**Hot-plug power supply for a rack server**

**Who needs it**
- Data-centre staff who run servers with two supplies side by side. A failed one is changed from the rear aisle while the other carries the load.

**Goals**
- 800 W at 12 V (11.4 to 12.6 V) from 200 to 240 V mains.
- Rides through a 10 ms mains gap at full load.
- Efficiency to 80 PLUS Platinum: 94% at half load, 91% at full load.
- Changed by hand, without tools. A 5 to 15 N thumb push releases it.
- It can't be withdrawn while its cord is plugged in.
- A 150 N pull on the grip breaks nothing, even if the user forgot to release the module.
- A status light shows on the aisle side.

**The server's bay** (x from the left, seen from the aisle; y inward from the server's rear face; z up from the bay floor)
- Clear opening 69 wide, 41 high.
- The connector's body starts at y = 187. It takes a gold-fingered 1.6 mm board edge: x = 5 to 63, underside at z = 4, tip at y = 197, 2 mm key at x = 46, pitch 2.54.
- Catch window in the right wall: y = 6 to 14, z = 36.5 to 40, 3 mm deep. Catch at least 1.5 mm.

**Limits**
- Nothing but the cord stands more than 35 mm out of the rear face.
- Mass up to 1.1 kg.
- Air comes from inside the server at up to 55 °C and leaves into the aisle, at most 15 K warmer.

**Standards**
- Mains inlet IEC 60320 C14, for cords with a plug body up to 19 x 28 mm.
- Safety to IEC 62368-1.

**Business**
- 200,000 a year.
- Factory cost up to €38, of which the case, grip and release may take €4.

**Design reasoning**

**What the bay and the aisle ask**

800 W at 12 V is 67 A, and all of it leaves through one board edge. I aim for 94% efficiency at full load, which leaves about 50 W of heat. At 55 °C, 3.1 l/s of air carries that away with a rise of 50 / (1.07 x 1005 x 0.0031) = 15 K. The grip must take 150 N. If the user forgets the release, the catch takes the same 150 N.

The case is 68.5 wide, 40.2 high and 185 long. That leaves 0.5 mm of side play in the bay and 2 mm before the connector.

**A 40 mm fan in a 40.2 mm case**

Two 0.8 mm sheets leave 38.6 mm between them. A 36 mm fan would fit. With the same 24 mm hub and frame wall, though, its swept ring is 477 mm² against 706 mm² for a 40 mm fan. I keep the 40 x 28 fan and remove the sheet around it. The floor has a 36.4 x 28.6 window and the cover is cut away above.

The fan hangs on four rubber grommets in the face. Its top is at 40.4, and the grommets reach 40.6 under the bay's 41. A ramp raised 0.3 mm in the cover, just behind the fan, stands at 40.5 and leads the bay's mouth over it.

**The case: thin steel, stamped**

An extruded aluminium sleeve would need a thicker wall, taken from the inside, and machining for every window. The €4 for case, grip and release rules that out. A progressive die makes every hole, bend and collar as the strip runs through.

Galvanised steel 1.5 mm thick could be tapped directly. Over roughly 40,000 mm² of case, the extra 0.7 mm adds about 220 g and takes the module past 1.1 kg. At 0.8 mm, drawn collars 1 mm high give the M3 screws 1.8 mm of thread.

The base is floor, left wall and face. The cover is top and right wall. The right wall is bent 1.5° past square, so it presses on the base's lip all along.

**From mains to 67 A**

A boost stage charges a capacitor to about 400 V. A resonant half-bridge then feeds a 16:1:1 transformer: 200 V / 16 = 12.5 V. A hard-switched converter is simpler, but its switching loss works against the Platinum figure. MOSFETs rectify the output for the same reason.

For the mains gap, 390 µF falling from 400 to 300 V gives ½ x 390 µF x (400² - 300²) = 13.7 J, or 16 ms at 850 W. The can is 25 x 45 and has to lie down, since it is longer than the case is high inside.

Four upright copper bars, 1.2 mm thick, carry the output and stand along the air stream. The main board itself forms the connector edge, which saves a high-current connector. The output MOSFETs and gold fingers aren't in the model yet.

**Live metal beside earthed steel**

Five power devices share one extruded heat sink and lose 6 + 3 x 3 + 3 = 18 W. The sink is live. Its fins end 1.9 mm from the cover's lip, so polycarbonate film 0.25 mm thick lines the floor and the top. The two films overlap by 4 mm in height at the left wall. The top film also has a flap that closes the space above the capacitor and turns the air into the fins.

**One latch with three jobs**

The latch must hold the module, release it and refuse while the cord is in. A moulded nylon hook is cheaper, but in the case's warm air and under constant spring load it would creep. A pivoted lever needs a pin and a separate spring. I use a 1 mm stainless plate riveted to a flat leaf of spring steel, 0.8 x 13, which is both pivot and spring.

- **Holding.** The tooth stands out 2.4 mm, with a square front and a ramp behind.
- **Releasing.** The leaf bends over the 18 mm between the latch's flange and its own first rivet. With its 1.5° set, about 7.6 N at the cap pulls the tooth flush. About 10 N takes it to the stop at the end of the face's slot, 3.3 mm or more in. The leaf then sees 10 x 76 = 760 N mm on 1.06 mm³ across its rivet hole, or 720 MPa. Full-hard 301, which yields from about 965 MPa, stands that.
- **Refusing.** A finger hangs beside the inlet. A 19 mm plug body passes it with 0.4 mm to spare and then blocks it. No separate shutter is needed.

**A grip in front of the fan**

The handle is a glass-filled nylon U centred on the fan and reaching 28 mm out. A folding one would save that reach, but its arms would meet the fan screws, and the brief allows 35 mm.

Each end sits on a steel ear and carries 75 N. The ear's net section is at least 3.5 x 0.8 = 2.8 mm², so it sees 27 MPa. The left ear belongs to the base. The right one belongs to a bracket riveted to the floor, between fan and inlet. In the bar, counting only the 1.8 mm web between the grip grooves, 150 x 38 / 4 = 1425 N mm on 19.2 mm³ gives 74 MPa.

**Processes and bought parts**

- Case parts, latch, leaf and bus bars are stamped. Bends need an inner radius of about one thickness, and reliefs at the corners.
- Handle and cap are injection moulded, with draft and cored pockets. The lamp holder is moulded rubber.
- Films, pads and labels are cut on steel-rule dies.
- The heat sink is sawn from an extrusion and drilled.
- The main board and the control card are etched and laminated FR4.
- Fan, inlet, screws, rivets, standoffs, magnetics and semiconductors are bought.

**Order of assembly**

1. Press the standoffs into the base, rivet in the bracket, and lay the floor film and thermal pads.
2. Fit handle, grommets, lamp, fan, inlet and earth lug from the open top and the front.
3. Screw the devices to the sink, solder the board, and screw it down. Push on the mains leads.
4. Rivet latch to leaf, then leaf and grille to the cover. Stick in the top film.
5. Lower the cover 0.6 mm to the right of its place, move it left over the base's peg, and drive five screws.
6. Push on the latch cap and stick on the labels.

**Check against the brief**

- **Bay:** met in size. 68.5 wide apart from the tooth, 40.6 at the highest point, board edge at x = 5 to 63, underside at 4, key at 46, tip at 197. The gold fingers, at 2.54 pitch, are still to be drawn.
- **Catch:** met. At least 1.9 mm with all the side play against it, where 1.5 is asked.
- **Reach:** met, 29 mm at the latch cap.
- **Mass:** met, about 910 g.
- **Release force:** met by calculation, 7.6 N to free and about 10 N at the stop, within 5 to 15 N.
- **Change without tools, C14 inlet and status light:** met by the grip and thumb latch, the bought inlet and the LED in the face.
- **Cord lockout:** met with a 19 mm plug body, which stops the tooth after about 0.2 mm. Slimmer bodies let it move further, though only one under about 14 mm wide would free it, and are to be tested.
- **150 N pull:** to be tested. The ears have ample margin: 27 MPa on steel that breaks at 270 or more. The handle's 74 MPa compares with roughly 100 for moist PA6-GF30 at 23 °C; its strength in the 70 °C exhaust must be worked out, and may call for shallower grooves. The latch plate has little margin: its 7.3 mm neck sees about 177 MPa when the tooth is still engaged, close to the yield of soft 304. Quarter-hard 304, which yields from about 515 MPa, must be specified.
- **Output voltage and efficiency:** to be tested.
- **10 ms gap:** to be tested. A capacitor 20% low leaves 12.8 ms, and ripple and cut-off tolerance take nearly all the rest.
- **Air rise:** 15 K at 3.1 l/s; the flow through the packed case is to be tested. At 91% efficiency, 79 W would need 4.9 l/s. The sink, allowed 50 K above its air, is the hottest concern and must reach 2.8 K/W.
- **IEC 62368-1:** to be tested. The live sink makes both films safety parts.
- **Cost:** not costed; quotes at 200,000 a year must show the €38 and the €4. Stamped thin steel, the board used as connector, the fixed handle and the latch without a pivot all serve it.

I accept two more trade-offs. The handle's opening is 33 mm wide, room for two fingers. The fan's frame is exposed above and below until the module is in its bay.

design.py (build123d, millimetres) builds the pieces and their assembly, and ends with product, the parts list, where each made piece names the folder of its shop programs. Its other words: bodies: what moves as one, the first standing still; joins: how the copies of a body hold; joints: a tree, each at 0 in the pose drawn; stops: copies that meet at the end of a range; cables: drawn only; order: each copy with the way it comes from, and how far; show: about six seconds of the product at work; set: formed after fitting; part_of: the larger machine; limbs: a latch, tab or flap that bends as part of its piece; yearly: how many are made in a year; spec: the ratings, loads, sizes and flows of such a product; tools: tool points with their payload. Part 1 of 2:

FILE: design.py
"""800 W hot-plug server power supply. x across, y from the face to the card edge, z up."""
import math

from build123d import *


W, L, H = 68.5, 185, 40.2
T = 0.8  # sheet, and its inner bend radius
BEND, RELIEF = 2 * T, 2  # from a corner to the end of its bend, and of a bend's relief
WALL_TOP = H - T
LIP_TOP, LIP_FRONT = 9, 4  # the base's right lip
SKIRT_FOOT = 0.9  # lower edge of the cover's right wall
SKIRT_SET = 1.5  # degrees past square, so that this wall presses on the base's lip all along
NOTCH_YS, NOTCH = (26, 96, 169), (10, 1.5)
HEM_FOOT, HEM_END = 32.4, 157  # the cover's left lip
PEG, PEG_D, PEG_H = (180, 5.8), 2, 0.45  # y, z: the base's peg in the cover's window
RECESS_AT, RECESS, RECESS_DEPTH = (33.5, 111), (54, 134), 0.3
LABEL_AT, LABEL, FILM = (32, 107.5), (50, 115), 0.1
SCREW_D, SCREW_HEAD, COLLAR, SINK_DEPTH = 3, 5.5, 1, 0.55  # M3 in drawn collars
RIVET_D, RIVET_HEAD, RIVET_HOLE = 3, 4.2, 3.1
SIDE_SCREW = (4.5, 34)  # y, z; clear of the bend
HEM_SCREWS = [(38, 35.4), (145, 35.4)]
GRILLE_FIXINGS = [(180, 17), (180, 32.8)]
GRILLE_Z, GRILLE_FLANGE = (6.6, 39.2), 8.5
VENT, VENT_PITCH, VENTS = 4.8, 5.8, (10, 5)

# Fan 40 x 28 on the standard 32 square, and its guard
FAN, FAN_DEPTH, FAN_PITCH, FAN_HOLE, FAN_FLANGE, FAN_BORE, FAN_HUB = 40, 28, 32, 3.5, 3.5, 38.4, 24
FAN_X, FAN_Z, FAN_CORNER = 21.7, 20.4, 4
VANES, BLADES, VANE_DEPTH = 7, 5, 6
GROMMET_D, GROMMET_NECK, GROMMET_FRONT, GROMMET_REAR = 8.4, 5.8, 1.3, 3
FAN_SCREW_D, FAN_THREAD, FAN_Y = 4, 8, T + GROMMET_REAR
SHOULDER_D, SHOULDER = 4.6, GROMMET_FRONT + FAN_Y  # seats on the fan, with the grommet squeezed by a tenth
FAN_SCREWS = [(FAN_X + i * FAN_PITCH / 2, FAN_Z + k * FAN_PITCH / 2) for k in (1, -1) for i in (-1, 1)]
FAN_BAY = (42.9, FAN_Y + FAN_DEPTH + 0.5)  # cut out of the cover
FAN_WINDOW = (36.4, FAN_DEPTH + 0.6)  # in the floor: the fan hangs clear in it, on its grommets
RAMP_AT, RAMP, RAMP_H = (22.5, FAN_BAY[1] + 4.5), (34, 6), 0.3  # raised in the cover: it leads the bay's mouth over the fan
FACE_LEFT = 1.2
GUARD_D, GUARD_FLATS, GUARD_HUB = 40.2, 37, 21.6  # the hub lies flat in the face
GUARD_FOOT = 2 * BEND  # lower edge of the openings
SPOKE = [(8.4, 5.2), (10.8, 10), (11.3, 18), (13.6, 18), (12.2, 9), (10, 1.5)]
HUB_LABEL = 20.3

# Handle: fixed, since its heels stand on the face and its arms, folded, would meet the fan's screws
HANDLE_Z, HANDLE_W, REACH, BAR_T, BAR, ARM = 19.9, 2 * FAN_X, 28, 5, 8, 5.2
HEEL, HEEL_H, HEEL_WALL = 7, 12, 2.4
EAR, EAR_H, EAR_SCREW, PILOT = 6.2, 9, 2.8, 2.4
BRACKET_X, BRACKET_END, BRACKET_TOP, BRACKET_FOOT = HANDLE_W - T, 31, 27, 11
BRACKET_RIVETS = [(47.6, 8), (47.6, 26)]
DRAFT = 1

# Inlet: IEC 60320 C14, long side upright
INLET_X, INLET_Z = 56, 17
INLET_FLANGE, INLET_CUT, INLET_DEPTH = (24, 31.2, 2.5), (20, 27.5), 17
C14, C14_FLOOR, BLADE_PITCH, BLADE_OFFSET, TAB = (16.6, 24.6), 15, 14, 2, 7
WINDOW_FOOT, WINDOW_TOP = INLET_Z - INLET_CUT[1] / 2, INLET_Z + INLET_CUT[1] / 2
LAMP, HOLDER_D, HOLDER_NECK, HOLDER_FRONT, HOLDER_REAR = (48.7, 36.2), 6.2, 4.6, 0.8, 3.4
LED_D, LED_FLANGE, LED_Y = 3, (3.8, 1), 3.2

# Latch
LATCH_T, SPRING_T = 1, 0.8
LATCH_X, LATCH_TOP, LATCH_DROP = (57.1, 66.8), 39, 4
SLOT_LEFT, SLOT_FOOT = 53, 37.3
TOOTH_Y, TOOTH_OUT = (6.2, 13.4), 2.4
TOOTH_NOTCH = (5.6, 14.4)
SPRING_Z = 30.6
SPRING_RIVETS = [(53, SPRING_Z), (63, SPRING_Z)]
SPRING_Y, SPRING_W, SPRING_PIVOT = (18.5, 68), 13, 42.5  # flat leaf on the wall
SPRING_SET = 1.5  # degrees toward the wall at the pivot, so that the leaf's free end presses on it
FOLD_Y, FOLD_FOOT, LATCH_RIVETS = (SPRING_Y[0], 35), 28.5, [(22.5, 32.5), (31, 32.5)]  # the lever's flange on the leaf
CAP_X, CAP_Y, CAP_H, PAD_H = (53.8, 63), (-29, -17), 4, 6
STEP_Y, FINGER_X, FINGER_Y, FINGER_TIP = -2, 66.4, (CAP_Y[1], -12.2), 25
TONGUE_X, TONGUE_W, TONGUE_END = 58.8, 5, -27  # inside the cap
BARB_Y, BARB_D, BARB_H, CLIP_W, SLIT = -20, 1.6, 0.5, 3.8, 0.6  # the tongue's barb and the cap's clip
TONGUE_Z = LATCH_TOP - LATCH_T / 2 - LATCH_DROP
LATCH_SWING = round(math.degrees(math.atan((LATCH_X[0] - SLOT_LEFT) / SPRING_PIVOT)), 1)

# Board and what stands on it
BOARD_X, BOARD_Y, BOARD_T, STANDOFF, STANDOFF_D = (2.5, 66), (33, 183.5), 1.6, 4, 4.2
BOARD_TOP = STANDOFF + BOARD_T
EDGE_X, EDGE_END, KEY_X, KEY_W = (5, 63), 197, 46, 2
BOARD_HOLES = [(6.4, 38), (59.5, 38), (61.8, 74), (6.4, 127), (6.4, 169.5), (61.8, 178)]
EARTH_POST, EARTH_D, EARTH_POST_D, LUG_T, WASHER_T, EARTH_WASHER_T = (60.8, 28), 4, 7.1, 0.75, 0.4, 0.5
LINER_T, LINER_R = 0.25, 0.55  # insulation round the mains side
LINER_Y, LINER_LEFT, LINER_RIGHT = (FAN_BAY[1], 146), HEM_FOOT - 0.4, 23.5
TOP_LINER_Y, TOP_LINER_RIGHT, TOP_LINER_FOOT = (41, 125), 63, 28  # it laps both ends of the live heat sink
BAFFLE_LEFT, BAFFLE_FOOT = 23, 31.3  # a flap of the top liner turns the air into the fins
SINK_FACE, SINK_Y, SPINE, FIN, FIN_PITCH, FIN_DEPTH, EAVES = 15, (44, 121.2), 4, 1, 3.2, 7.5, 6
DEVICE_HOLE = 16.6  # over the board, in the wider gap between the middle fins
FIN_ZS = sorted(DEVICE_HOLE + way * (2.3 + k * FIN_PITCH) for way in (-1, 1) for k in range(4))
SINK_LIFT = FIN_ZS[0] - FIN / 2
DEVICE_YS = BRIDGE_Y, BOOST_Y, DIODE_Y, HIGH_Y, LOW_Y = 57, 75, 88, 103.5, 116
SINK_PINS = [(SINK_FACE - SPINE / 2, y) for y in (46.3, 81.5, 118.5)]
SINK_PIN_D, SINK_PIN_HOLE, SINK_PIN_IN = 1.6, 1.55, 5
DEVICE_T, WAVE_T = 3.2, 0.5  # package, set on thermal paste, and wave washer under the screw's head
FILTER_AT, CHOKE_AT, BULK_AT, MAIN_AT, STANDBY_AT = (47, 62.5), (30.5, 88), (52.5, 126), (27, 139), (56.5, 139)
BULK_D, BULK_L, LEAD_OUT = 25, 45, 1  # 5.5 free before the can's vent
CORE, CORE_LIFT, COIL = (35, 18, 24), 3, (29, 15)  # the core counts as output side: 4 of air to all on the mains side
RECTIFIER_Y, RECTIFIER_OUT, PAD = 157.2, 12.4, (18, 8, 3)  # two rows under the board, each on a gap pad
BUS_BAR, BUS_LEG, BUS_PITCH, BUS_SLOT = (17, 22, 1.2), 4, 11, (1.5, 4.9)  # they carry the output and cool the rectifiers
BUS_BARS = {"SRA": (5, 156.5), "SRB": (49, 160.5), "VO": (MAIN_AT[0], 163), "GND": (39, 174)}
MAINS_TABS, FAN_PLUG, LAMP_PLUG = ((52, 36.5), (45, 36.5)), (15.6, 36.2), (24.8, 36.2)
PUSH_ON, PUSH_ON_LIFT, RECEPTACLE = (2.8, 0.8, 7), 2, (5, 3.2, 13)
CARD_AT, CARD, CARD_T = (52.5, 166.5), (29, 31), 1  # stands on a right-angle pin header
HEADER_PITCH, HEADER_PIN, HEADER_WAYS = 2, 0.5, 14
HEADER = [((k - (HEADER_WAYS - 1) / 2) * HEADER_PITCH, 3 + row * HEADER_PITCH) for row in (0, 1) for k in range(HEADER_WAYS)]  # along the card; up it and out from it
# Leads of the large parts: (pin, x, y, diameter) about each part's origin
BRIDGE_LEADS = [(k // 2 + 1, 2, (1.5 - k) * 5.08, 1.2) for k in range(4)]
MOSFET_LEADS = [(1, 2.7, -2.54, 0.9), (2, 7.2, 0, 0.9), (3, 2.7, 2.54, 0.9)]  # the drain is formed forward for creepage
DIODE_LEADS = [(1, 2.7, -2.54, 0.9), (2, 2.7, 2.54, 0.9)]
FILTER_LEADS = [(1, 5, -7.5, 1), (2, 5, 7.5, 1), (1, -5, 7.5, 1), (2, -5, -7.5, 1)]
CHOKE_LEADS = [(1, 4, -4, 1.1), (2, -4, -4, 1.1)]
BULK_LEADS = [(1, -5, 0, 1.2), (2, 5, 0, 1.2)]
MAIN_LEADS = [(1, -4.8, -14.5, 1.2), (2, 3, -14.5, 1.2), *[(pin, x + dx, 11.5, 2) for pin, x in ((3, -12), (4, 0), (5, 12)) for dx in (-3.2, 0, 3.2)]]
STANDBY_LEADS = [(1, -7.5, -7.5, 0.8), (2, -2.5, -7.5, 0.8), (3, 3.5, -7.5, 0.8), (4, 7.5, -7.5, 0.8), (5, -2.5, 7.5, 0.8), (6, 2.5, 7.5, 0.8)]
LARGE_PARTS = {  # reference: piece, place, leads
    "D1": ("Bridge rectifier", (SINK_FACE, BRIDGE_Y), BRIDGE_LEADS[::2]),
    "D12": ("Bridge rectifier", (SINK_FACE, BRIDGE_Y), BRIDGE_LEADS[1::2]),
    "D2": ("Boost diode", (SINK_FACE, DIODE_Y), DIODE_LEADS),
    **{f"Q{k + 1}": ("MOSFET", (SINK_FACE, y), MOSFET_LEADS) for k, y in enumerate((BOOST_Y, HIGH_Y, LOW_Y))},
    "L1": ("Filter choke", FILTER_AT, FILTER_LEADS[:2]),
    "L3": ("Filter choke", FILTER_AT, FILTER_LEADS[2:]),
    "L2": ("Boost choke", CHOKE_AT, CHOKE_LEADS),
    "C1": ("Bulk capacitor", BULK_AT, BULK_LEADS),
    "T1": ("Transformer coil", MAIN_AT, MAIN_LEADS),
    "T2": ("Standby transformer", STANDBY_AT, STANDBY_LEADS),
}
LEAD_PLAY, TAB_LEG = 0.3, 1.3

UP, DOWN = (Align.CENTER, Align.CENTER, Align.MIN), (Align.CENTER, Align.CENTER, Align.MAX)
FACE = Plane.XZ  # sketches in x and z; its normal points out of the face


def side(x, y, z, way):
    """A place on a side wall, its z axis toward +x or -x."""
    return Location((x, y, z), (0, 90 * way, 0))


def front(x, y, z):
    """A place with its z axis out of the face."""
    return Location((x, y, z), (90, 0, 0))


def patch(us, vs):
    """A rectangle between limits."""
    return Face.make_rect(us[1] - us[0], vs[1] - vs[0], Plane((sum(us) / 2, sum(vs) / 2, 0)))


def span(xs, ys, zs):
    """A box between limits."""
    return Solid.make_box(xs[1] - xs[0], ys[1] - ys[0], zs[1] - zs[0], Plane((xs[0], ys[0], zs[0])))


def folded(plane, limits, *points, t=T, r=None):
    """Sheet bent along a middle line in the plane, between two limits along its normal."""
    with BuildPart() as sheet:
        with BuildSketch(plane.offset(limits[0])):
            with BuildLine():
                Polyline(*points)
            trace(line_width=t)
            with Locations(*points[1:-1]):
                Rectangle(t, t)
        extrude(amount=limits[1] - limits[0], dir=plane.z_dir)
        for corner in points[1:-1]:
            edges = sheet.edges().filter_by(Axis(plane.origin, plane.z_dir)).sort_by_distance(plane.from_local_coords(corner))[:2]
            for edge, radius in zip(sorted(edges, key=lambda edge: not edge.is_interior), (r or t, (r or t) + t)):
                fillet(edge, radius)
    return sheet.part


def lengthwise(ys, *points, **sizes):
    return folded(FACE, (-ys[1], -ys[0]), *points, **sizes)


def turned(*profile):
    with BuildPart() as body:
        with BuildSketch(Plane.XZ):
            Polygon(*profile, align=None)
        revolve(axis=Axis.Z)
    return body.part


def countersink(d):
    """Cutter for a stamped countersink in the face z = 0."""
    return turned((0, 0), (d / 2, 0), (d / 2 - SINK_DEPTH, -SINK_DEPTH), (d / 2 - SINK_DEPTH, -T), (0, -T))


def tap_collars(part, places):
    """Drawn M3 collars that stand on the inner face z = 0 of each place."""
    with BuildPart() as tapped:
        add(part)
        with Locations(*places):
            Cylinder((SCREW_D + T) / 2, COLLAR, align=UP)
            Cylinder(SCREW_D / 2, 2 * COLLAR, mode=Mode.SUBTRACT)
    return tapped.part


# ---------------------------------------------------------------- sheet metal
def guard_openings():
    with BuildSketch() as openings:
        with Locations((FAN_X, FAN_Z)):
            Circle(GUARD_D / 2)
            Rectangle(GUARD_FLATS, GUARD_FLATS, mode=Mode.INTERSECT)
            Circle(GUARD_HUB / 2, mode=Mode.SUBTRACT)
            with PolarLocations(0, 4):
                Polygon(*SPOKE, align=None, mode=Mode.SUBTRACT)
        with Locations(*FAN_SCREWS):
            Circle(GROMMET_D / 2, mode=Mode.SUBTRACT)
        add(patch((0, W), (0, GUARD_FOOT)), mode=Mode.SUBTRACT)
        fillet([v for v in openings.vertices() if math.dist((v.X, v.Y), (FAN_X, FAN_Z)) < GUARD_HUB / 2 + 0.1], T)
    return openings.sketch


def make_base():
    lip_x, mid = W - 1.5 * T, T / 2
    window_x = [INLET_X + k * INLET_CUT[0] / 2 for k in (-1, 1)]
    between = (FAN_SCREWS[0][0] + 3.8, FAN_SCREWS[1][0] - 3.8)
    with BuildPart() as base:
        # floor, left wall and right lip
        add(lengthwise((RELIEF, L), (mid, WALL_TOP), (mid, mid), (lip_x, mid), (lip_x, LIP_TOP)))
        add(span((W - T - BEND, W), (0, LIP_FRONT), (0, LIP_TOP)), mode=Mode.SUBTRACT)
        add(span((0, T), (0, RELIEF), (BEND, WALL_TOP)))
        add(span((0, T), (-EAR, 0), (HANDLE_Z - EAR_H / 2, HANDLE_Z + EAR_H / 2)))
        # the face, bent up from the floor between the reliefs under the grommets
        for xs in (between, (FAN_BAY[0] + 1, W - T - BEND)):
            add(folded(Plane.YZ, xs, (RELIEF, mid), (mid, mid), (mid, RELIEF)))
        with BuildSketch(FACE):
            add(patch((FACE_LEFT, FAN_BAY[0] - 0.4), (BEND, FAN_Z + FAN / 2)))
            add(patch((FACE_LEFT, between[0] - 1), (FAN_Z - FAN / 2, BEND)))
            with Locations(FAN_SCREWS[3]):  # this grommet's seat opens into the bend's relief
                Rectangle(FAN_SCREW_D, GROMMET_D, align=DOWN[1:], mode=Mode.SUBTRACT)
            add(patch((FACE_LEFT, SLOT_LEFT), (BEND, WALL_TOP)))
            add(patch((SLOT_LEFT, W - T - BEND), (BEND, SLOT_FOOT)))
            add(patch((window_x[1], W - T - 0.2), (BEND, LIP_TOP)))
            add(patch(window_x, (WINDOW_FOOT, WINDOW_TOP)), mode=Mode.SUBTRACT)
            add(patch((window_x[1], W), (LIP_TOP, WINDOW_TOP)), mode=Mode.SUBTRACT)
            with Locations((BRACKET_X + mid, HANDLE_Z)):
                Rectangle(T + 0.3, EAR_H + 0.3, mode=Mode.SUBTRACT)
            with Locations(*FAN_SCREWS):
                Circle(GROMMET_NECK / 2, mode=Mode.SUBTRACT)
            with Locations(LAMP):
                Circle(HOLDER_NECK / 2, mode=Mode.SUBTRACT)
            add(guard_openings(), mode=Mode.SUBTRACT)
        extrude(amount=-T)
        add(folded(Plane.XY, (WINDOW_TOP, SLOT_FOOT), (W - T - BEND - 1, mid), (lip_x, mid), (lip_x, SIDE_SCREW[0] + 3.2)))
        with BuildSketch():
            with Locations((FAN_X, FAN_Y + FAN_DEPTH / 2)):
                RectangleRounded(*FAN_WINDOW, 0.5)
        extrude(amount=T, mode=Mode.SUBTRACT)
        # fixings
        with Locations(*[side(0, y, z, -1) for y, z in (*HEM_SCREWS, *GRILLE_FIXINGS, (-EAR_SCREW, HANDLE_Z))]):
            add(countersink(SCREW_HEAD), mode=Mode.SUBTRACT)
        with Locations(*[Location((x, y, 0), (180, 0, 0)) for x, y in BRACKET_RIVETS]):
            add(countersink(RIVET_HEAD), mode=Mode.SUBTRACT)
        for places, d in ((BOARD_HOLES, STANDOFF_D), ([EARTH_POST], EARTH_POST_D)):
            with Locations(*places):
                Cylinder(d / 2, T, align=UP, mode=Mode.SUBTRACT)
        for x, mode in ((W - T, Mode.ADD), (W - 2 * T, Mode.SUBTRACT)):
            with Locations(side(x, *PEG, 1)):
                Cylinder(PEG_D / 2, PEG_H, align=UP, mode=mode)
    return tap_collars(base.part, [side(W - 2 * T, *SIDE_SCREW, -1)])


def make_cover():
    top, wall = H - T / 2, W - T / 2
    with BuildPart() as cover:
        add(lengthwise((0, L), (1.5 * T, HEM_FOOT), (1.5 * T, top), (wall, top), (wall, SKIRT_FOOT)))
        add(span((0, FAN_BAY[0]), (0, FAN_BAY[1]), (0, H)), mode=Mode.SUBTRACT)
        add(span((0, T + BEND), (HEM_END, L), (0, H)), mode=Mode.SUBTRACT)
        add(span((W - BEND - 0.2, W), TOOTH_NOTCH, (SLOT_FOOT + 0.1, H)), mode=Mode.SUBTRACT)
        with BuildSketch(Plane.YZ.offset(W)):
            with Locations(*[(y, SKIRT_FOOT) for y in NOTCH_YS]):
                RectangleRounded(NOTCH[0], 2 * NOTCH[1], 0.6)
            with Locations(PEG):
                SlotOverall(2 * PEG_D, PEG_D + 0.2)
        extrude(amount=-T, mode=Mode.SUBTRACT)
        for at, sizes, rise, faces in ((RECESS_AT, RECESS, -RECESS_DEPTH, (H - T, H)), (RAMP_AT, RAMP, RAMP_H, (H, H - T))):
            for z, mode in zip(faces, (Mode.ADD, Mode.SUBTRACT)):
                with BuildSketch(Plane.XY.offset(z)):
                    with Locations(at):
                        RectangleRounded(*[size + 2 * abs(rise) for size in sizes], 1 + abs(rise))
                extrude(amount=rise, taper=45, mode=mode)
        with Locations(side(W, *SIDE_SCREW, 1)):
            add(countersink(SCREW_HEAD), mode=Mode.SUBTRACT)
        with Locations(*[side(W, y, z, 1) for y, z in SPRING_RIVETS + GRILLE_FIXINGS]):
            add(countersink(RIVET_HEAD), mode=Mode.SUBTRACT)
    return tap_collars(cover.part, [side(2 * T, y, z, 1) for y, z in HEM_SCREWS])


def make_grille():
    left, right, back, tip = 1.5 * T, W - 1.5 * T, L - T / 2, L - GRILLE_FLANGE
    with BuildPart() as grille:
        add(folded(Plane.XY, GRILLE_Z, (left, tip), (left, back), (right, back), (right, tip)))
        add(span((W - T - BEND, W), (tip, L), (0, LIP_TOP + 1)), mode=Mode.SUBTRACT)
        with BuildSketch(FACE.offset(-L)):
            with Locations((W / 2, sum(GRILLE_Z) / 2)):
                with GridLocations(VENT_PITCH, VENT_PITCH, *VENTS):
                    RectangleRounded(VENT, VENT, 0.8)
        extrude(amount=T, mode=Mode.SUBTRACT)
        with Locations(*[side(W - T, y, z, -1) for y, z in GRILLE_FIXINGS]):
            Cylinder(RIVET_HOLE / 2, T, align=UP, mode=Mode.SUBTRACT)
    return tap_collars(grille.part, [side(2 * T, y, z, 1) for y, z in GRILLE_FIXINGS])


def make_bracket():  # carries the handle's right end into the floor
    x = BRACKET_X + T / 2
    with BuildPart() as bracket:
        add(lengthwise((BEND + T, BRACKET_END), (x, BRACKET_TOP), (x, 1.5 * T), (x + BRACKET_FOOT, 1.5 * T)))
        add(span((BRACKET_X, HANDLE_W), (T, BEND + T), (T + BEND, BRACKET_TOP)))
        add(span((BRACKET_X, HANDLE_W), (-EAR, T), (HANDLE_Z - EAR_H / 2, HANDLE_Z + EAR_H / 2)))
        with Locations(side(HANDLE_W, -EAR_SCREW, HANDLE_Z, 1)):
            add(countersink(SCREW_HEAD), mode=Mode.SUBTRACT)
        with Locations(*[(x, y, T) for x, y in BRACKET_RIVETS]):
            Cylinder(RIVET_HOLE / 2, T, align=UP, mode=Mode.SUBTRACT)
    return bracket.part


def make_latch_spring():  # drawn as fitted; it holds the tooth out with a preload
    with BuildPart() as spring:
        with BuildSketch(Plane.YZ.offset(W - T)):
            with Locations((sum(SPRING_Y) / 2, SPRING_Z)):
                RectangleRounded(SPRING_Y[1] - SPRING_Y[0], SPRING_W, 2)
            with Locations(*SPRING_RIVETS):
                Circle(RIVET_HOLE / 2, mode=Mode.SUBTRACT)
        extrude(amount=-SPRING_T)
        with Locations(*[side(W - T, y, z, 1) for y, z in LATCH_RIVETS]):
            add(countersink(RIVET_HEAD), mode=Mode.SUBTRACT)
    return spring.part

def make_latch():
    t, bend = LATCH_T, 2 * LATCH_T
    leaf, top, (left, right) = W - T - SPRING_T, LATCH_TOP - t / 2, LATCH_X
    step = (STEP_Y - 1.5 * t, STEP_Y + 1.5 * t)
    relief, tongue = FINGER_X - bend, [TONGUE_X + k * TONGUE_W / 2 for k in (-1, 1)]
    with BuildPart() as latch:
        # flange for the spring
        add(lengthwise(FOLD_Y, (leaf - t / 2, FOLD_FOOT), (leaf - t / 2, top), (leaf - 2 * bend, top), t=t))
        fillet(latch.edges().filter_by(Axis.X).group_by(Axis.Z)[0], 1.5)
        with Locations(*[side(leaf, y, z, -1) for y, z in LATCH_RIVETS]):
            Cylinder(RIVET_HOLE / 2, t, align=UP, mode=Mode.SUBTRACT)
        # plate with the tooth: square in front, a ramp behind
        with BuildSketch(Plane.XY.offset(LATCH_TOP)):
            Polygon((left, step[1]), (right, step[1]), (right, TOOTH_Y[0]), (W + TOOTH_OUT, TOOTH_Y[0]), (W + TOOTH_OUT, TOOTH_Y[0] + 1.8),
                    (W - T, TOOTH_Y[1]), (leaf - bend - t / 2, TOOTH_Y[1] + 1), (leaf - bend - t / 2, FOLD_Y[0]), (leaf - bend, FOLD_Y[0]),
                    (leaf - bend, FOLD_Y[1]), (left + 2, FOLD_Y[1]), (left, FOLD_Y[0]), align=None)
        extrude(amount=-t)
        # step down in front of the face, tongue for the cap, and the finger that a plug blocks
        add(folded(Plane.YZ, LATCH_X, (step[1] + 1, top), (STEP_Y, top), (STEP_Y, TONGUE_Z), (step[0] - 1.1, TONGUE_Z), t=t))
        with BuildSketch(Plane.XY.offset(TONGUE_Z)):
            Polygon((left, step[0]), (left, step[0] - 2), (tongue[0] - 1, FINGER_Y[0] + 2), (tongue[0] - 1, CAP_Y[1]), (tongue[0], CAP_Y[1]),
                    (tongue[0], TONGUE_END + 1), (tongue[0] + 0.6, TONGUE_END), (tongue[1] - 0.6, TONGUE_END), (tongue[1], TONGUE_END + 1),
                    (tongue[1], CAP_Y[1]), (relief, CAP_Y[1]), (relief, step[0]), align=None)
        extrude(amount=t / 2, both=True)
        add(lengthwise(FINGER_Y, (relief - 1, TONGUE_Z), (FINGER_X, TONGUE_Z), (FINGER_X, FINGER_TIP), t=t))
        fillet(latch.edges().filter_by(Axis.X).group_by(Axis.Z)[0], 1.5)
        for z, mode in ((TONGUE_Z - t / 2, Mode.ADD), (TONGUE_Z + t / 2, Mode.SUBTRACT)):  # barb for the cap
            with Locations((TONGUE_X, BARB_Y, z)):
                Cylinder(BARB_D / 2, BARB_H, align=DOWN, mode=mode)
    return latch.part


# ---------------------------------------------------------------- mouldings
def make_handle():
    """Built about its middle: x = 0 on the fan's axis, z = 0 at the parting."""
    out, rim, corner = HANDLE_W / 2, 1.2, 2.4
    inner, bar = out - ARM, BAR - REACH
    with BuildPart() as handle:
        with BuildSketch():
            Polygon((out, 0), (inner, 0), (inner, bar + 1.5), (inner - 1.5, bar), (1.5 - inner, bar), (-inner, bar + 1.5), (-inner, 0),
                    (-out, 0), (-out, corner - REACH), (corner - out, -REACH), (out - corner, -REACH), (out, corner - REACH), align=None)
        extrude(amount=BAR_T / 2, taper=DRAFT)
        split(bisect_by=Plane.YZ)
        # heel: an outer wall and a sloping front wall
        with BuildSketch():
            Polygon((out, 0), (out - HEEL_WALL, 0), (out - HEEL_WALL, rim + 0.2 - HEEL), (inner, rim + 0.2 - HEEL), (inner, -HEEL), (out, -HEEL), align=None)
        extrude(amount=HEEL_H / 2, taper=DRAFT)
        with BuildSketch(FACE):
            Polygon((inner, BAR_T / 2 + 0.6), (out - HEEL_WALL, HEEL_H / 2), (inner, HEEL_H / 2), align=None)
        extrude(amount=HEEL, mode=Mode.SUBTRACT)
        # crowned front
        with BuildSketch(Plane.YZ):
            add(patch((-REACH, 1 - REACH), (0, BAR_T)))
            with Locations((5 - REACH, 0)):
                Circle(5, mode=Mode.SUBTRACT)
            add(patch((0.68 - REACH, 0), (0, BAR_T)), mode=Mode.SUBTRACT)
        extrude(amount=out, mode=Mode.SUBTRACT)
        # pockets and grip grooves
        with BuildSketch(Plane.XY.offset(BAR_T / 2)):
            Polygon((inner + rim, -HEEL - 2), (inner + rim, bar - 0.5), (out - rim, bar - 4), (out - rim, -HEEL - 2), align=None)
            Polygon((10.5, bar - rim), (10.5, 1.7 - REACH), (out - corner - 0.6, 1.7 - REACH), (out - corner + 0.4, 3 - REACH), (inner - 0.4, bar - rim), align=None)
            with Locations((0, bar - BAR / 2 + 0.25)):
                with GridLocations(0, 2, 1, 3):
                    Rectangle(18.6, 1.1)
        extrude(amount=-1.6, taper=DRAFT, mode=Mode.SUBTRACT)
        # boss, seat for the ear, and the pilot hole, out of which the screw's tip stands; the screw works in shear
        with BuildSketch(Plane.YZ.offset(inner + 0.1)):
            with Locations((-EAR_SCREW, 0)):
                Circle(SCREW_D)
            add(patch((-HEEL, 0), (0, HEEL_H)), mode=Mode.INTERSECT)
        extrude(amount=ARM - T)
        add(span((out - T, out), (-EAR - 0.1, 0), (0, EAR_H / 2 + 0.1)), mode=Mode.SUBTRACT)
        with Locations(side(out, -EAR_SCREW, 0, -1)):
            Cylinder(PILOT / 2, ARM + 1, align=UP, mode=Mode.SUBTRACT)
        mirror(about=Plane.XY)
        mirror(about=Plane.YZ)
    return handle.part


def tongue_slot():
    with BuildPart() as slot:
        with BuildSketch(FACE.offset(-CAP_Y[1])):
            with Locations((TONGUE_X, 0)):
                Rectangle(TONGUE_W + 0.22, LATCH_T + 0.22)
        extrude(amount=CAP_Y[1] - TONGUE_END + 0.5, taper=0.55)
        with BuildSketch(Plane.YZ.offset(TONGUE_X)):  # lead-in for the barb
            Polygon((CAP_Y[1], 0), (CAP_Y[1] - 3, 0), (CAP_Y[1], -LATCH_T / 2 - BARB_H - 0.2), align=None)
        extrude(amount=CLIP_W / 2, both=True)
    return slot.part


def make_cap():
    """z = 0 in the middle of the latch's tongue."""
    (left, right), (nose, back) = CAP_X, CAP_Y
    middle = sum(CAP_Y) / 2
    with BuildPart() as cap:
        with BuildSketch(FACE.offset(-back)):
            Polygon((left, 0), (right, 0), (right, PAD_H / 2), (right - 1, PAD_H / 2), (right - 2, CAP_H / 2), (left, CAP_H / 2), align=None)
        extrude(amount=back - nose)
        chamfer(cap.edges().filter_by(Axis.Z).group_by(Axis.X)[0].sort_by(Axis.Y)[0], 1.2)
        mirror(about=Plane.XY)
        with BuildSketch(Plane.XY.offset(CAP_H / 2)):  # arrow: the way to push
            Polygon((left + 0.8, middle - 1), (right - 3.4, middle - 5), (right - 3.4, middle + 3), align=None)
        extrude(amount=0.7)
        with Locations(side(right, middle, 0, 1)):
            with GridLocations(1.9, 1.7, 3, 7):
                Cone(0.5, 0.3, 0.3, align=UP)
        add(tongue_slot(), mode=Mode.SUBTRACT)
        with BuildSketch():  # the underside is slit to a clip, with a window for the barb
            with Locations((TONGUE_X, BARB_Y)):
                Rectangle(BARB_D + 0.4, BARB_D + 0.4)
            with Locations((TONGUE_X, back)):
                with GridLocations(CLIP_W + SLIT, 0, 2, 1):
                    Rectangle(SLIT, back - TONGUE_END - 1, align=DOWN[1:])
        extrude(amount=-PAD_H, mode=Mode.SUBTRACT)
    return cap.part


def bush(d, neck, bore, front_t, rear_d, rear_t):
    """A rubber bush in the face, whose outside is z = 0."""
    with BuildPart() as ring:
        add(turned((bore / 2, front_t), (d / 2, front_t), (d / 2, 0), (neck / 2, 0), (neck / 2, -T), (rear_d / 2, -T), (rear_d / 2, -T - rear_t), (bore / 2, -T - rear_t)))
        fillet(ring.edges().filter_by(GeomType.CIRCLE).group_by(Axis.Z)[-1].sort_by(SortBy.RADIUS)[-1], 0.4 * front_t)
    return ring.part


def make_lamp_holder():
    with BuildPart() as holder:
        add(bush(HOLDER_D, HOLDER_NECK + 0.08, LED_D - 0.2, HOLDER_FRONT, HOLDER_NECK + 1, HOLDER_REAR))
        with Locations((0, 0, -LED_Y)):  # a groove holds the lamp's flange
            Cylinder(LED_FLANGE[0] / 2, LED_FLANGE[1], align=UP, mode=Mode.SUBTRACT)
            Cylinder(LED_D / 2, HOLDER_REAR, align=DOWN, mode=Mode.SUBTRACT)
    return holder.part


# ---------------------------------------------------------------- films, sinks and the board
def film(size, t):
    with BuildPart() as sheet:
        with BuildSketch():
            RectangleRounded(size[0], size[1], 1)
        extrude(amount=t)
    return sheet.part


def make_top_label():
    return film(LABEL, FILM)


def make_thermal_pad():  # under the output rectifiers
    return film(PAD, PAD[2])


def make_fan_label():
    with BuildPart() as label:
        Cylinder(HUB_LABEL / 2, FILM, align=UP)
    return label.part


def make_floor_liner():  # folded up both sides, and located by the standoffs
    left, right, floor = T + LINER_T / 2, W - 2 * T - LINER_T / 2, T + LINER_T / 2
    with BuildPart() as liner:
        add(lengthwise(LINER_Y, (left, LINER_LEFT), (left, floor), (right, floor), (right, LINER_RIGHT), t=LINER_T, r=LINER_R))
        with Locations(*[(x, y, T) for x, y in BOARD_HOLES if y < LINER_Y[1]]):
            Cylinder(STANDOFF_D / 2 + 0.2, LINER_T, align=UP, mode=Mode.SUBTRACT)
    return liner.part


def make_top_liner():  # folded down over the cover's lip, where it laps the floor liner
    left, top, (near, far) = 2 * T + LINER_T / 2, H - T - RECESS_DEPTH - LINER_T / 2, TOP_LINER_Y
    with BuildPart() as liner:
        add(lengthwise((near, far - 1), (left, TOP_LINER_FOOT), (left, top), (TOP_LINER_RIGHT, top), t=LINER_T, r=LINER_R))
        add(folded(Plane.YZ, (BAFFLE_LEFT, TOP_LINER_RIGHT), (far - 2, top), (far, top), (far, BAFFLE_FOOT), t=LINER_T, r=LINER_R))
    return liner.part


def sink_section():
    back = SINK_FACE - SPINE
    with BuildSketch() as section:
        add(patch((back, SINK_FACE), (SINK_LIFT, FIN_ZS[-1] + FIN / 2)))
        for z in FIN_ZS:  # the fins above the devices stand out on both sides
            add(patch((back - FIN_DEPTH, SINK_FACE + EAVES * (z > DEVICE_HOLE + 5)), (z - FIN / 2, z + FIN / 2)))
        fillet(section.vertices(), 0.4)
    return section.sketch


def make_heat_sink():  # z = 0 on the board's top
    with BuildPart() as sink:
        with BuildSketch(FACE.offset(-SINK_Y[1])):
            add(sink_section())
        extrude(amount=SINK_Y[1] - SINK_Y[0])
        with Locations(*[side(SINK_FACE, y, DEVICE_HOLE, -1) for y in DEVICE_YS]):
            Cylinder(SCREW_D / 2, SPINE, align=UP, mode=Mode.SUBTRACT)
        with Locations(*[(x, y, SINK_LIFT) for x, y in SINK_PINS]):
            Cylinder(SINK_PIN_HOLE / 2, SINK_PIN_IN + 1, align=UP, mode=Mode.SUBTRACT)
    return sink.part


def make_bus_bar():  # two legs, and an arch over the tracks between them
    with BuildPart() as bar:
        with BuildSketch() as outline:
            Rectangle(*BUS_BAR[:2], align=UP[1:])
            with GridLocations(BUS_PITCH, 0, 2, 1):
                Rectangle(BUS_LEG, BOARD_T + LEAD_OUT, align=DOWN[1:])
            Rectangle(BUS_PITCH - BUS_LEG, 3, mode=Mode.SUBTRACT)
            fillet([corner for corner in outline.vertices() if abs(corner.Y) > 1], 0.6)
        extrude(amount=BUS_BAR[2])
    return bar.part


def board_outline():
    with BuildSketch() as outline:
        add(patch(BOARD_X, BOARD_Y))
        add(patch(EDGE_X, (BOARD_Y[1], EDGE_END)))
        add(patch((KEY_X - KEY_W / 2, KEY_X + KEY_W / 2), (L + 2, EDGE_END)), mode=Mode.SUBTRACT)
        fillet(outline.vertices(), 0.8)
    return outline.sketch


def card_outline():
    with BuildSketch() as outline:
        RectangleRounded(*CARD, 0.5, align=UP[1:])
    return outline.sketch


def make_control_card():
    with BuildPart() as card:
        extrude(card_outline(), amount=CARD_T)
        with Locations(*HEADER):
            Cylinder((HEADER_PIN + LEAD_PLAY) / 2, CARD_T, align=UP, mode=Mode.SUBTRACT)
    return card.part


def make_main_board():
    with BuildPart() as board:
        with BuildSketch():
            add(board_outline())
            with Locations(*BOARD_HOLES):
                Circle(1.6, mode=Mode.SUBTRACT)
            with Locations(*SINK_PINS):
                Circle((SINK_PIN_D + LEAD_PLAY) / 2, mode=Mode.SUBTRACT)
            with Locations(*MAINS_TABS):
                Circle((TAB_LEG + LEAD_PLAY) / 2, mode=Mode.SUBTRACT)
            with Locations(*[(CARD_AT[0] + out, CARD_AT[1] + along) for along, out in HEADER]):
                Circle((HEADER_PIN + LEAD_PLAY) / 2, mode=Mode.SUBTRACT)
            with Locations(*BUS_BARS.values()):
                with GridLocations(0, BUS_PITCH, 1, 2):
                    SlotOverall(BUS_SLOT[1], BUS_SLOT[0], rotation=90, mode=Mode.SUBTRACT)
            for _, (x, y), leads in LARGE_PARTS.values():
                for _, dx, dy, d in leads:
                    with Locations((x + dx, y + dy)):
                        Circle((d + LEAD_PLAY) / 2, mode=Mode.SUBTRACT)
        extrude(amount=BOARD_T)
    return board.part


# ---------------------------------------------------------------- bought: fan, inlet, lamp
def make_fan_frame():
    """The outlet face lies on z = 0, the frame below it."""
    with BuildPart() as frame:
        with BuildSketch(Plane.XY, Plane.XY.offset(FAN_FLANGE - FAN_DEPTH)):
            RectangleRounded(FAN, FAN, FAN_CORNER)
        extrude(amount=-FAN_FLANGE)
        with BuildSketch():
            Circle(FAN / 2 + 1)
            Rectangle(FAN, FAN, mode=Mode.INTERSECT)
        extrude(amount=-FAN_DEPTH)
        Cylinder(FAN_BORE / 2, FAN_DEPTH, align=DOWN, mode=Mode.SUBTRACT)
        with BuildSketch():
            Circle(FAN_HUB / 2)
            with PolarLocations(0, VANES, start_angle=12):
                Polygon((11, -1.6), (15, 1.9), (17.9, 7.9), (17.3, 8.6), (14.4, 2.6), (11, 0.8), align=None)
        extrude(amount=-VANE_DEPTH)
        with GridLocations(FAN_PITCH, FAN_PITCH, 2, 2):
            Cylinder(FAN_HOLE - 0.3, FAN_DEPTH, align=DOWN)  # corner ribs
            Cylinder(FAN_HOLE / 2, FAN_DEPTH, align=DOWN, mode=Mode.SUBTRACT)
        add(span((-FAN / 2, -FAN / 2 + 2.4), (9.4, 12.4), (-FAN_DEPTH, 0)), mode=Mode.SUBTRACT)  # channel for the leads
        add(span((-FAN / 2, -14), (7.4, 12.4), (-2.4, 0)), mode=Mode.SUBTRACT)
    return frame.part


def make_fan_rotor():  # turns clockwise, seen from the face, and blows out through it
    near, far = -VANE_DEPTH - 0.4, 0.6 - FAN_DEPTH
    with BuildPart() as blade:
        for r, chord in ((FAN_HUB / 2 - 4, 4), (FAN_BORE / 2, 9)):
            with BuildSketch(Plane.YZ.offset(r)):
                with BuildLine():
                    ThreePointArc((chord, near - 1), (1.8, (near + far) / 2), (-chord, far + 1))
                    ThreePointArc((-chord, far + 1), (0.6, (near + far) / 2), (chord, near - 1))
                make_face()
        loft()
        Cylinder(FAN_BORE / 2 - 0.5, FAN_DEPTH, align=DOWN, mode=Mode.INTERSECT)
    with BuildPart() as rotor:
        with Locations((0, 0, near)):
            Cylinder(FAN_HUB / 2 - 0.5, near - far, align=DOWN)
        fillet(rotor.edges().group_by(Axis.Z)[0], 2)
        with PolarLocations(0, BLADES):
            add(blade.part)
    return rotor.part


BLADE_PLACES = [(-BLADE_OFFSET, BLADE_PITCH / 2), (-BLADE_OFFSET, -BLADE_PITCH / 2), (BLADE_OFFSET, 0)]  # live, neutral, earth


def make_inlet():
    """The flange's back lies on z = 0."""
    w, h = C14[0] / 2, C14[1] / 2
    with BuildPart() as inlet:
        with BuildSketch():
            RectangleRounded(*INLET_FLANGE[:2], 1.6)
        extrude(amount=INLET_FLANGE[2])
        fillet(inlet.edges().group_by(Axis.Z)[-1], 0.4)
        with BuildSketch():
            RectangleRounded(INLET_CUT[0] - 0.2, INLET_CUT[1] - 0.2, 1)
        extrude(amount=-INLET_DEPTH)
        with BuildSketch(Plane.YZ):  # snaps behind the face
            for k in (-1, 1):
                edge = INLET_CUT[1] / 2
                Polygon((k * (edge - 0.5), -T - 0.05), (k * (edge + 0.6), -T - 0.05), (k * (edge - 0.5), -7), align=None)
        extrude(amount=4, both=True)
        with BuildSketch(Plane.XY.offset(INLET_FLANGE[2])) as recess:
            Polygon((-w, -h), (w - 5, -h), (w, 5 - h), (w, h - 5), (w - 5, h), (-w, h), align=None)
            fillet(recess.vertices().group_by(Axis.X)[0], 3)
        extrude(amount=-INLET_FLANGE[2] - C14_FLOOR, mode=Mode.SUBTRACT)
        with Locations(*BLADE_PLACES):
            Box(4, 0.8, INLET_DEPTH, align=DOWN, mode=Mode.SUBTRACT)
    return inlet.part


def make_blade(length):
    with BuildPart() as blade:
        with Locations((0, 0, -C14_FLOOR)):
            Box(4, 2, length, align=UP)
            chamfer(blade.edges().group_by(Axis.Z)[-1], 0.5)
            Box(4, 0.8, INLET_DEPTH - C14_FLOOR, align=DOWN)
        with Locations((0, 0, -INLET_DEPTH)):
            Box(4.8, 0.8, TAB, align=DOWN)
    return blade.part


def make_lamp():
    with BuildPart() as lamp:
        Cylinder(LED_FLANGE[0] / 2, LED_FLANGE[1], align=UP)
        Cylinder(LED_D / 2, 5.15, align=UP)
        fillet(lamp.edges().group_by(Axis.Z)[-1], LED_D / 2 - 0.05)
        with GridLocations(2.5, 0, 2, 1):
            Box(0.5, 0.5, 4, align=DOWN)
    return lamp.part


# ---------------------------------------------------------------- bought: fasteners
def cross_recess(width, depth):
    with BuildPart() as cross:
        with BuildSketch(Plane.XZ, Plane.YZ):
            Polygon((-width / 2, 0), (-width / 8, -depth), (width / 8, -depth), (width / 2, 0), align=None)
        extrude(amount=width / 8, both=True)
        Cone(width / 8, width / 3, depth, align=DOWN)
    return cross.part


def make_pan_screw(d, length, head, height):
    with BuildPart() as screw:
        Cylinder(head / 2, height, align=UP)
        fillet(screw.edges().group_by(Axis.Z)[-1], 0.55 * height)
        Cylinder(d / 2, length, align=DOWN)
        chamfer(screw.edges().group_by(Axis.Z)[0], 0.12 * d)
        with Locations((0, 0, height)):
            add(cross_recess(0.68 * head, 0.8 * height), mode=Mode.SUBTRACT)
    return screw.part


def make_fan_screw():
    with BuildPart() as screw:
        add(make_pan_screw(FAN_SCREW_D, SHOULDER + FAN_THREAD, 6.6, 2.9))
        Cylinder(SHOULDER_D / 2, SHOULDER, align=DOWN)
    return screw.part


def make_flat_screw(length):
    r, head = SCREW_D / 2, SCREW_HEAD / 2
    with BuildPart() as screw:
        add(turned((0, 0), (head, 0), (head - 0.7, -0.7), (r, -0.7), (r, 0.4 - length), (r - 0.4, -length), (0, -length)))
        add(cross_recess(3, 1.4), mode=Mode.SUBTRACT)
    return screw.part


def make_rivet(grip):
    """As set: flush outside, rolled over inside."""
    r, head = RIVET_D / 2, RIVET_HEAD / 2
    return turned((r, 0), (head, 0), (r, r - head), (r, -grip), (head, -grip), (head - 0.2, -grip - 0.5), (r - 0.3, -grip - 0.5), (r - 0.3, -0.4))


def ring(d, bore, height):
    with BuildPart() as tube:
        Cylinder(d / 2, height, align=UP)
        Cylinder(bore / 2, height, align=UP, mode=Mode.SUBTRACT)
    return tube.part


def make_lug():
    with BuildPart() as lug:
        add(ring(8, EARTH_D + 0.3, LUG_T))
        add(span((-6.5, -3), (-1.4, 1.4), (0, LUG_T)))
        with Locations(side(-5.5, 0, 1.65, -1)):
            add(ring(3.3, 1.8, 4.8))
    return lug.part


def make_mains_tab():
    with BuildPart() as tab:
        Box(*PUSH_ON[:2], PUSH_ON_LIFT + PUSH_ON[2], align=UP)
        Box(TAB_LEG, PUSH_ON[1], BOARD_T + LEAD_OUT, align=DOWN)
    return tab.part


def make_receptacle():
    with BuildPart() as receptacle:
        Box(*RECEPTACLE, align=UP)
        fillet(receptacle.edges().filter_by(Axis.Z), 1)
        Box(PUSH_ON[0], PUSH_ON[1] - 0.08, PUSH_ON[2], align=UP, mode=Mode.SUBTRACT)  # its rolled edges spring on the tab
    return receptacle.part


def make_header():
    """x = 0 in the middle of the card, z = 0 on the board's top."""
    r, end = HEADER_PIN / 2, HEADER_WAYS * HEADER_PITCH / 2
    with BuildPart() as header:
        add(span((CARD_T / 2, 2), (-end, end), (2, 6)))
        for y, out in HEADER:
            add(span((-CARD_T / 2 - LEAD_OUT, out + r), (y - r, y + r), (out - r, out + r)))
            add(span((out - r, out + r), (y - r, y + r), (-BOARD_T - LEAD_OUT, out)))
    return header.part


def make_sink_pin():
    r, tip = SINK_PIN_D / 2, -BOARD_T - LEAD_OUT
    return turned((0, tip), (r, tip), (r, 0), (1.4, 0), (1.4, SINK_LIFT), (r, SINK_LIFT), (r, SINK_LIFT + SINK_PIN_IN), (0, SINK_LIFT + SINK_PIN_IN))


# ---------------------------------------------------------------- bought: power parts, z = 0 on the board's top
def leads(table, top):
    return [Solid.make_cylinder(d / 2, top + BOARD_T + LEAD_OUT, Plane((x, y, -BOARD_T - LEAD_OUT))) for _, x, y, d in table]

def make_device(width, thick, zs, table):
    """An insulated power package, its back on x = 0."""
    with BuildPart() as device:
        add(span((0, DEVICE_T), (-width / 2, width / 2), zs))
        add(span((0, thick), (-width / 2, width / 2), (zs[0], DEVICE_HOLE - 3.6)))
        add(leads(table, zs[0] + 0.5))
        for _, x, y, d in table:
            if x > thick:
                add(span((0, x + d / 2), (y - d / 2, y + d / 2), (zs[0], zs[0] + 0.6)))
        with Locations(side(0, 0, DEVICE_HOLE, 1)):
            Cylinder(1.6, DEVICE_T, align=UP, mode=Mode.SUBTRACT)
    return device.part


def make_choke(base, d, bore, thick, table):
    """A wound ring that stands on its base, the hole along x."""
    with BuildPart() as choke:
        with Locations(side(-thick / 2, 0, 1 + d / 2, 1)):
            add(ring(d, bore, thick))
        fillet(choke.edges().filter_by(GeomType.CIRCLE), 0.2 * (d - bore))
        Box(*base, 2, align=UP)
        add(leads(table, 1))
    return choke.part


def make_bulk_capacitor():
    with BuildPart() as can:
        with Locations(front(0, -2, BULK_D / 2)):
            Cylinder(BULK_D / 2, BULK_L, align=UP)
        fillet(can.edges().filter_by(GeomType.CIRCLE), 1)
        add(leads(BULK_LEADS, BULK_D / 2))
        with Locations(*[(x, -1, BULK_D / 2) for _, x, _, _ in BULK_LEADS]):
            Box(1.4, 3.4, 1.2)
    return can.part


def make_transformer_core():
    with BuildPart() as core:
        with Locations((0, 0, CORE_LIFT + CORE[2] / 2)):
            Box(*CORE)
            Cylinder(COIL[0] / 2, COIL[1], mode=Mode.SUBTRACT)
    return core.part


def make_transformer_coil():
    foot = CORE_LIFT + (CORE[2] - COIL[1]) / 2
    with BuildPart() as coil:
        with Locations((0, 0, foot)):
            Cylinder(COIL[0] / 2, COIL[1], align=UP)
        add(span((-7, 5), (-16, -CORE[1] / 2), (0, foot + 0.5)))  # the bobbin's pin rails
        add(span((-17, 17), (CORE[1] / 2, 13.5), (0, foot + 0.5)))
        add(leads(MAIN_LEADS, 1))
    return coil.part


def make_standby_transformer():
    with BuildPart() as transformer:
        Box(17, 19, 3, align=UP)
        Box(14, 13, 16, align=UP)
        fillet(transformer.edges().filter_by(Axis.Y).group_by(Axis.Z)[-1], 3)
        add(span((-8, 8), (-10, 10), (6, 12)))
        add(leads(STANDBY_LEADS, 1))
    return transformer.part


def on_board(x, y):
    return Location((x, y, BOARD_TOP))


def upright(x, y, t):
    """A plate that stands on the board, along the air's way."""
    return on_board(x, y) * Plane.YZ.offset(-t / 2).location


if __name__ == "__main__":
    here = Location()
    fan, inlet = front(FAN_X, FAN_Y, FAN_Z), front(INLET_X, 0, INLET_Z)
    grommet = bush(GROMMET_D, GROMMET_NECK, SHOULDER_D, GROMMET_FRONT, 7, GROMMET_REAR)
    fan_screw, board_screw, sink_screw = make_fan_screw(), make_pan_screw(SCREW_D, 5, 5.6, 2.4), make_pan_screw(SCREW_D, 8, 5.6, 2.4)
    case_screw, handle_screw = make_flat_screw(4), make_flat_screw(6)
    case_rivet, latch_rivet = make_rivet(2 * T), make_rivet(SPRING_T + LATCH_T)
    toothed_washer, wave_washer = ring(6, 3.2, WASHER_T), ring(7, 3.2, WAVE_T)
    devices = [side(SINK_FACE + DEVICE_T, y, BOARD_TOP + DEVICE_HOLE, 1) for y in DEVICE_YS]
    standoff, sink_pin, blade = ring(STANDOFF_D, SCREW_D, STANDOFF), make_sink_pin(), make_blade(12)
    bus_bar, pad, tab, receptacle = make_bus_bar(), make_thermal_pad(), make_mains_tab(), make_receptacle()
    package = (DEVICE_HOLE - 12.7, DEVICE_HOLE + 3.2)  # TO-220 full pack
    mosfet = make_device(10.2, 4.7, package, MOSFET_LEADS)
    assembly = Compound(children=[
        here * make_base(),  # Base-1
        here * make_cover(),  # Cover-1
        here * make_grille(),  # Rear grille-1
        here * make_bracket(),  # Handle bracket-1
        here * make_latch(),  # Latch-1
        here * make_latch_spring(),  # Latch spring-1
        Location((0, 0, TONGUE_Z)) * make_cap(),  # Latch cap-1
        Location((FAN_X, 0, HANDLE_Z)) * make_handle(),  # Handle-1
        side(0, -EAR_SCREW, HANDLE_Z, -1) * handle_screw,  # Handle screw-1
        side(HANDLE_W, -EAR_SCREW, HANDLE_Z, 1) * handle_screw,  # Handle screw-2
        fan * make_fan_frame(),  # Fan frame-1
        fan * make_fan_rotor(),  # Fan rotor-1
        *[front(x, 0, z) * grommet for x, z in FAN_SCREWS],  # Grommet
        *[front(x, -GROMMET_FRONT, z) * fan_screw for x, z in FAN_SCREWS],  # Fan screw
        inlet * make_inlet(),  # Inlet-1
        *[inlet * Location(place) * blade for place in BLADE_PLACES[:2]],  # Mains blade
        inlet * Location(BLADE_PLACES[2]) * make_blade(15),  # Earth blade-1
        front(LAMP[0], 0, LAMP[1]) * make_lamp_holder(),  # Lamp holder-1
        front(LAMP[0], LED_Y, LAMP[1]) * make_lamp(),  # Lamp-1
        Location((*LABEL_AT, H - RECESS_DEPTH)) * make_top_label(),  # Top label-1
        front(FAN_X, 0, FAN_Z) * make_fan_label(),  # Fan label-1
        side(W, *SIDE_SCREW, 1) * case_screw,  # Case screw-1
        *[side(0, y, z, -1) * case_screw for y, z in HEM_SCREWS + GRILLE_FIXINGS],  # Case screw
        *[side(W - T, y, z, 1) * latch_rivet for y, z in LATCH_RIVETS],  # Latch rivet
        *[side(W, y, z, 1) * case_rivet for y, z in GRILLE_FIXINGS],  # Case rivet
        *[Location((x, y, 0), (180, 0, 0)) * case_rivet for x, y in BRACKET_RIVETS],  # Case rivet
        *[side(W, y, z, 1) * case_rivet for y, z in SPRING_RIVETS],  # Case rivet
        *[Location(place) * standoff for place in BOARD_HOLES],  # Standoff
        Location(EARTH_POST) * ring(EARTH_POST_D, EARTH_D, STANDOFF),  # Earth standoff-1
        here * make_floor_liner(),  # Floor liner-1
        here * make_top_liner(),  # Top liner-1
        *[Location((MAIN_AT[0] + way * RECTIFIER_OUT, RECTIFIER_Y - 1, T)) * pad for way in (-1, 1)],  # Thermal pad
        Location((0, 0, STANDOFF)) * make_main_board(),  # Main board-1
        upright(*CARD_AT, CARD_T) * make_control_card(),  # Control card-1
        on_board(*CARD_AT) * make_header(),  # Pin header-1
        *[upright(*place, BUS_BAR[2]) * bus_bar for place in BUS_BARS.values()],  # Bus bar
        *[on_board(*place) * tab for place in MAINS_TABS],  # Mains tab
        *[Location((*place, BOARD_TOP + PUSH_ON_LIFT)) * receptacle for place in MAINS_TABS],  # Receptacle
        *[on_board(*place) * toothed_washer for place in BOARD_HOLES],  # Toothed washer
        *[Location((*place, BOARD_TOP + WASHER_T)) * board_screw for place in BOARD_HOLES],  # Board screw
        Location((*EARTH_POST, STANDOFF)) * make_lug(),  # Earth lug-1
        Location((*EARTH_POST, STANDOFF + LUG_T)) * ring(8, EARTH_D + 0.3, EARTH_WASHER_T),  # Earth washer-1
        Location((*EARTH_POST, STANDOFF + LUG_T + EARTH_WASHER_T)) * make_pan_screw(EARTH_D, 5, 8, 3.1),  # Earth screw-1
        on_board(0, 0) * make_heat_sink(),  # Heat sink-1
        *[on_board(*place) * sink_pin for place in SINK_PINS],  # Sink pin
        *[place * wave_washer for place in devices],  # Wave washer
        *[place * Location((0, 0, WAVE_T)) * sink_screw for place in devices],  # Sink screw
        on_board(SINK_FACE, BRIDGE_Y) * make_device(22, 3.5, (DEVICE_HOLE - 14.5, DEVICE_HOLE + 4), BRIDGE_LEADS),  # Bridge rectifier-1
        on_board(SINK_FACE, DIODE_Y) * make_device(10.2, 4.7, package, DIODE_LEADS),  # Boost diode-1
        *[on_board(SINK_FACE, y) * mosfet for y in (BOOST_Y, HIGH_Y, LOW_Y)],  # MOSFET
        on_board(*FILTER_AT) * make_choke((13, 19), 22, 8, 12, FILTER_LEADS),  # Filter choke-1
        on_board(*CHOKE_AT) * make_choke((13, 16), 30, 10, 14, CHOKE_LEADS),  # Boost choke-1
        on_board(*BULK_AT) * make_bulk_capacitor(),  # Bulk capacitor-1
        on_board(*MAIN_AT) * make_transformer_core(),  # Transformer core-1
        on_board(*MAIN_AT) * make_transformer_coil(),  # Transformer coil-1
        on_board(*STANDBY_AT) * make_standby_transformer(),  # Standby transformer-1
    ])


def copies(name, first, last):
    return [f"{name}-{k}" for k in range(first, last + 1)]


def put(names, way, travel):
    return {"put": names, "from": way, "travel": travel}


def thread(male, d, pitch, start, end):
    return [{"male": male, "d": d, "pitch": pitch, "from": [0, 0, start], "to": [0, 0, end]}]


def wire(d, colour, *points):
    return {"d": d, "finish": f"{colour} plastic", "through": [["case", list(at), list(way)] for at, way in points]}


ABOVE, BELOW, AHEAD, BEHIND, LEFT, RIGHT = [0, 0, 1], [0, 0, -1], [0, -1, 0], [0, 1, 0], [-1, 0, 0], [1, 0, 0]
LIVE_TAB, NEUTRAL_TAB, EARTH_TAB = [((INLET_X + x, INLET_DEPTH + TAB, INLET_Z + z), BEHIND) for x, z in BLADE_PLACES]
PLUG_Z, RECEPTACLE_TOP = BOARD_TOP + 6, BOARD_TOP + PUSH_ON_LIFT + RECEPTACLE[2]


def fan_lead(k, colour):
    x, y, z = FAN_X - 19.3 + 1.1 * (k // 2), FAN_Y + 1.7 - 1.1 * (k // 2), FAN_Z + 11.3 - 1.1 * (k % 2) - 0.3 * (k // 2)
    pin = FAN_PLUG[0] + {"black": 3, "red": 1, "yellow": -1, "blue": -3}[colour]
    return wire(1, colour, ((FAN_X - 9.3, y, z - 3), [-1, 0, 0.3]), ((x + 2, y, z), LEFT), ((x, y + 2.5, z), BEHIND), ((x, FAN_Y + FAN_DEPTH + 1, z), BEHIND),
                ((x + 5, FAN_PLUG[1] + k % 2, z - 4), [1, 0, -1.5]), ((pin, FAN_PLUG[1], PLUG_Z), BELOW))
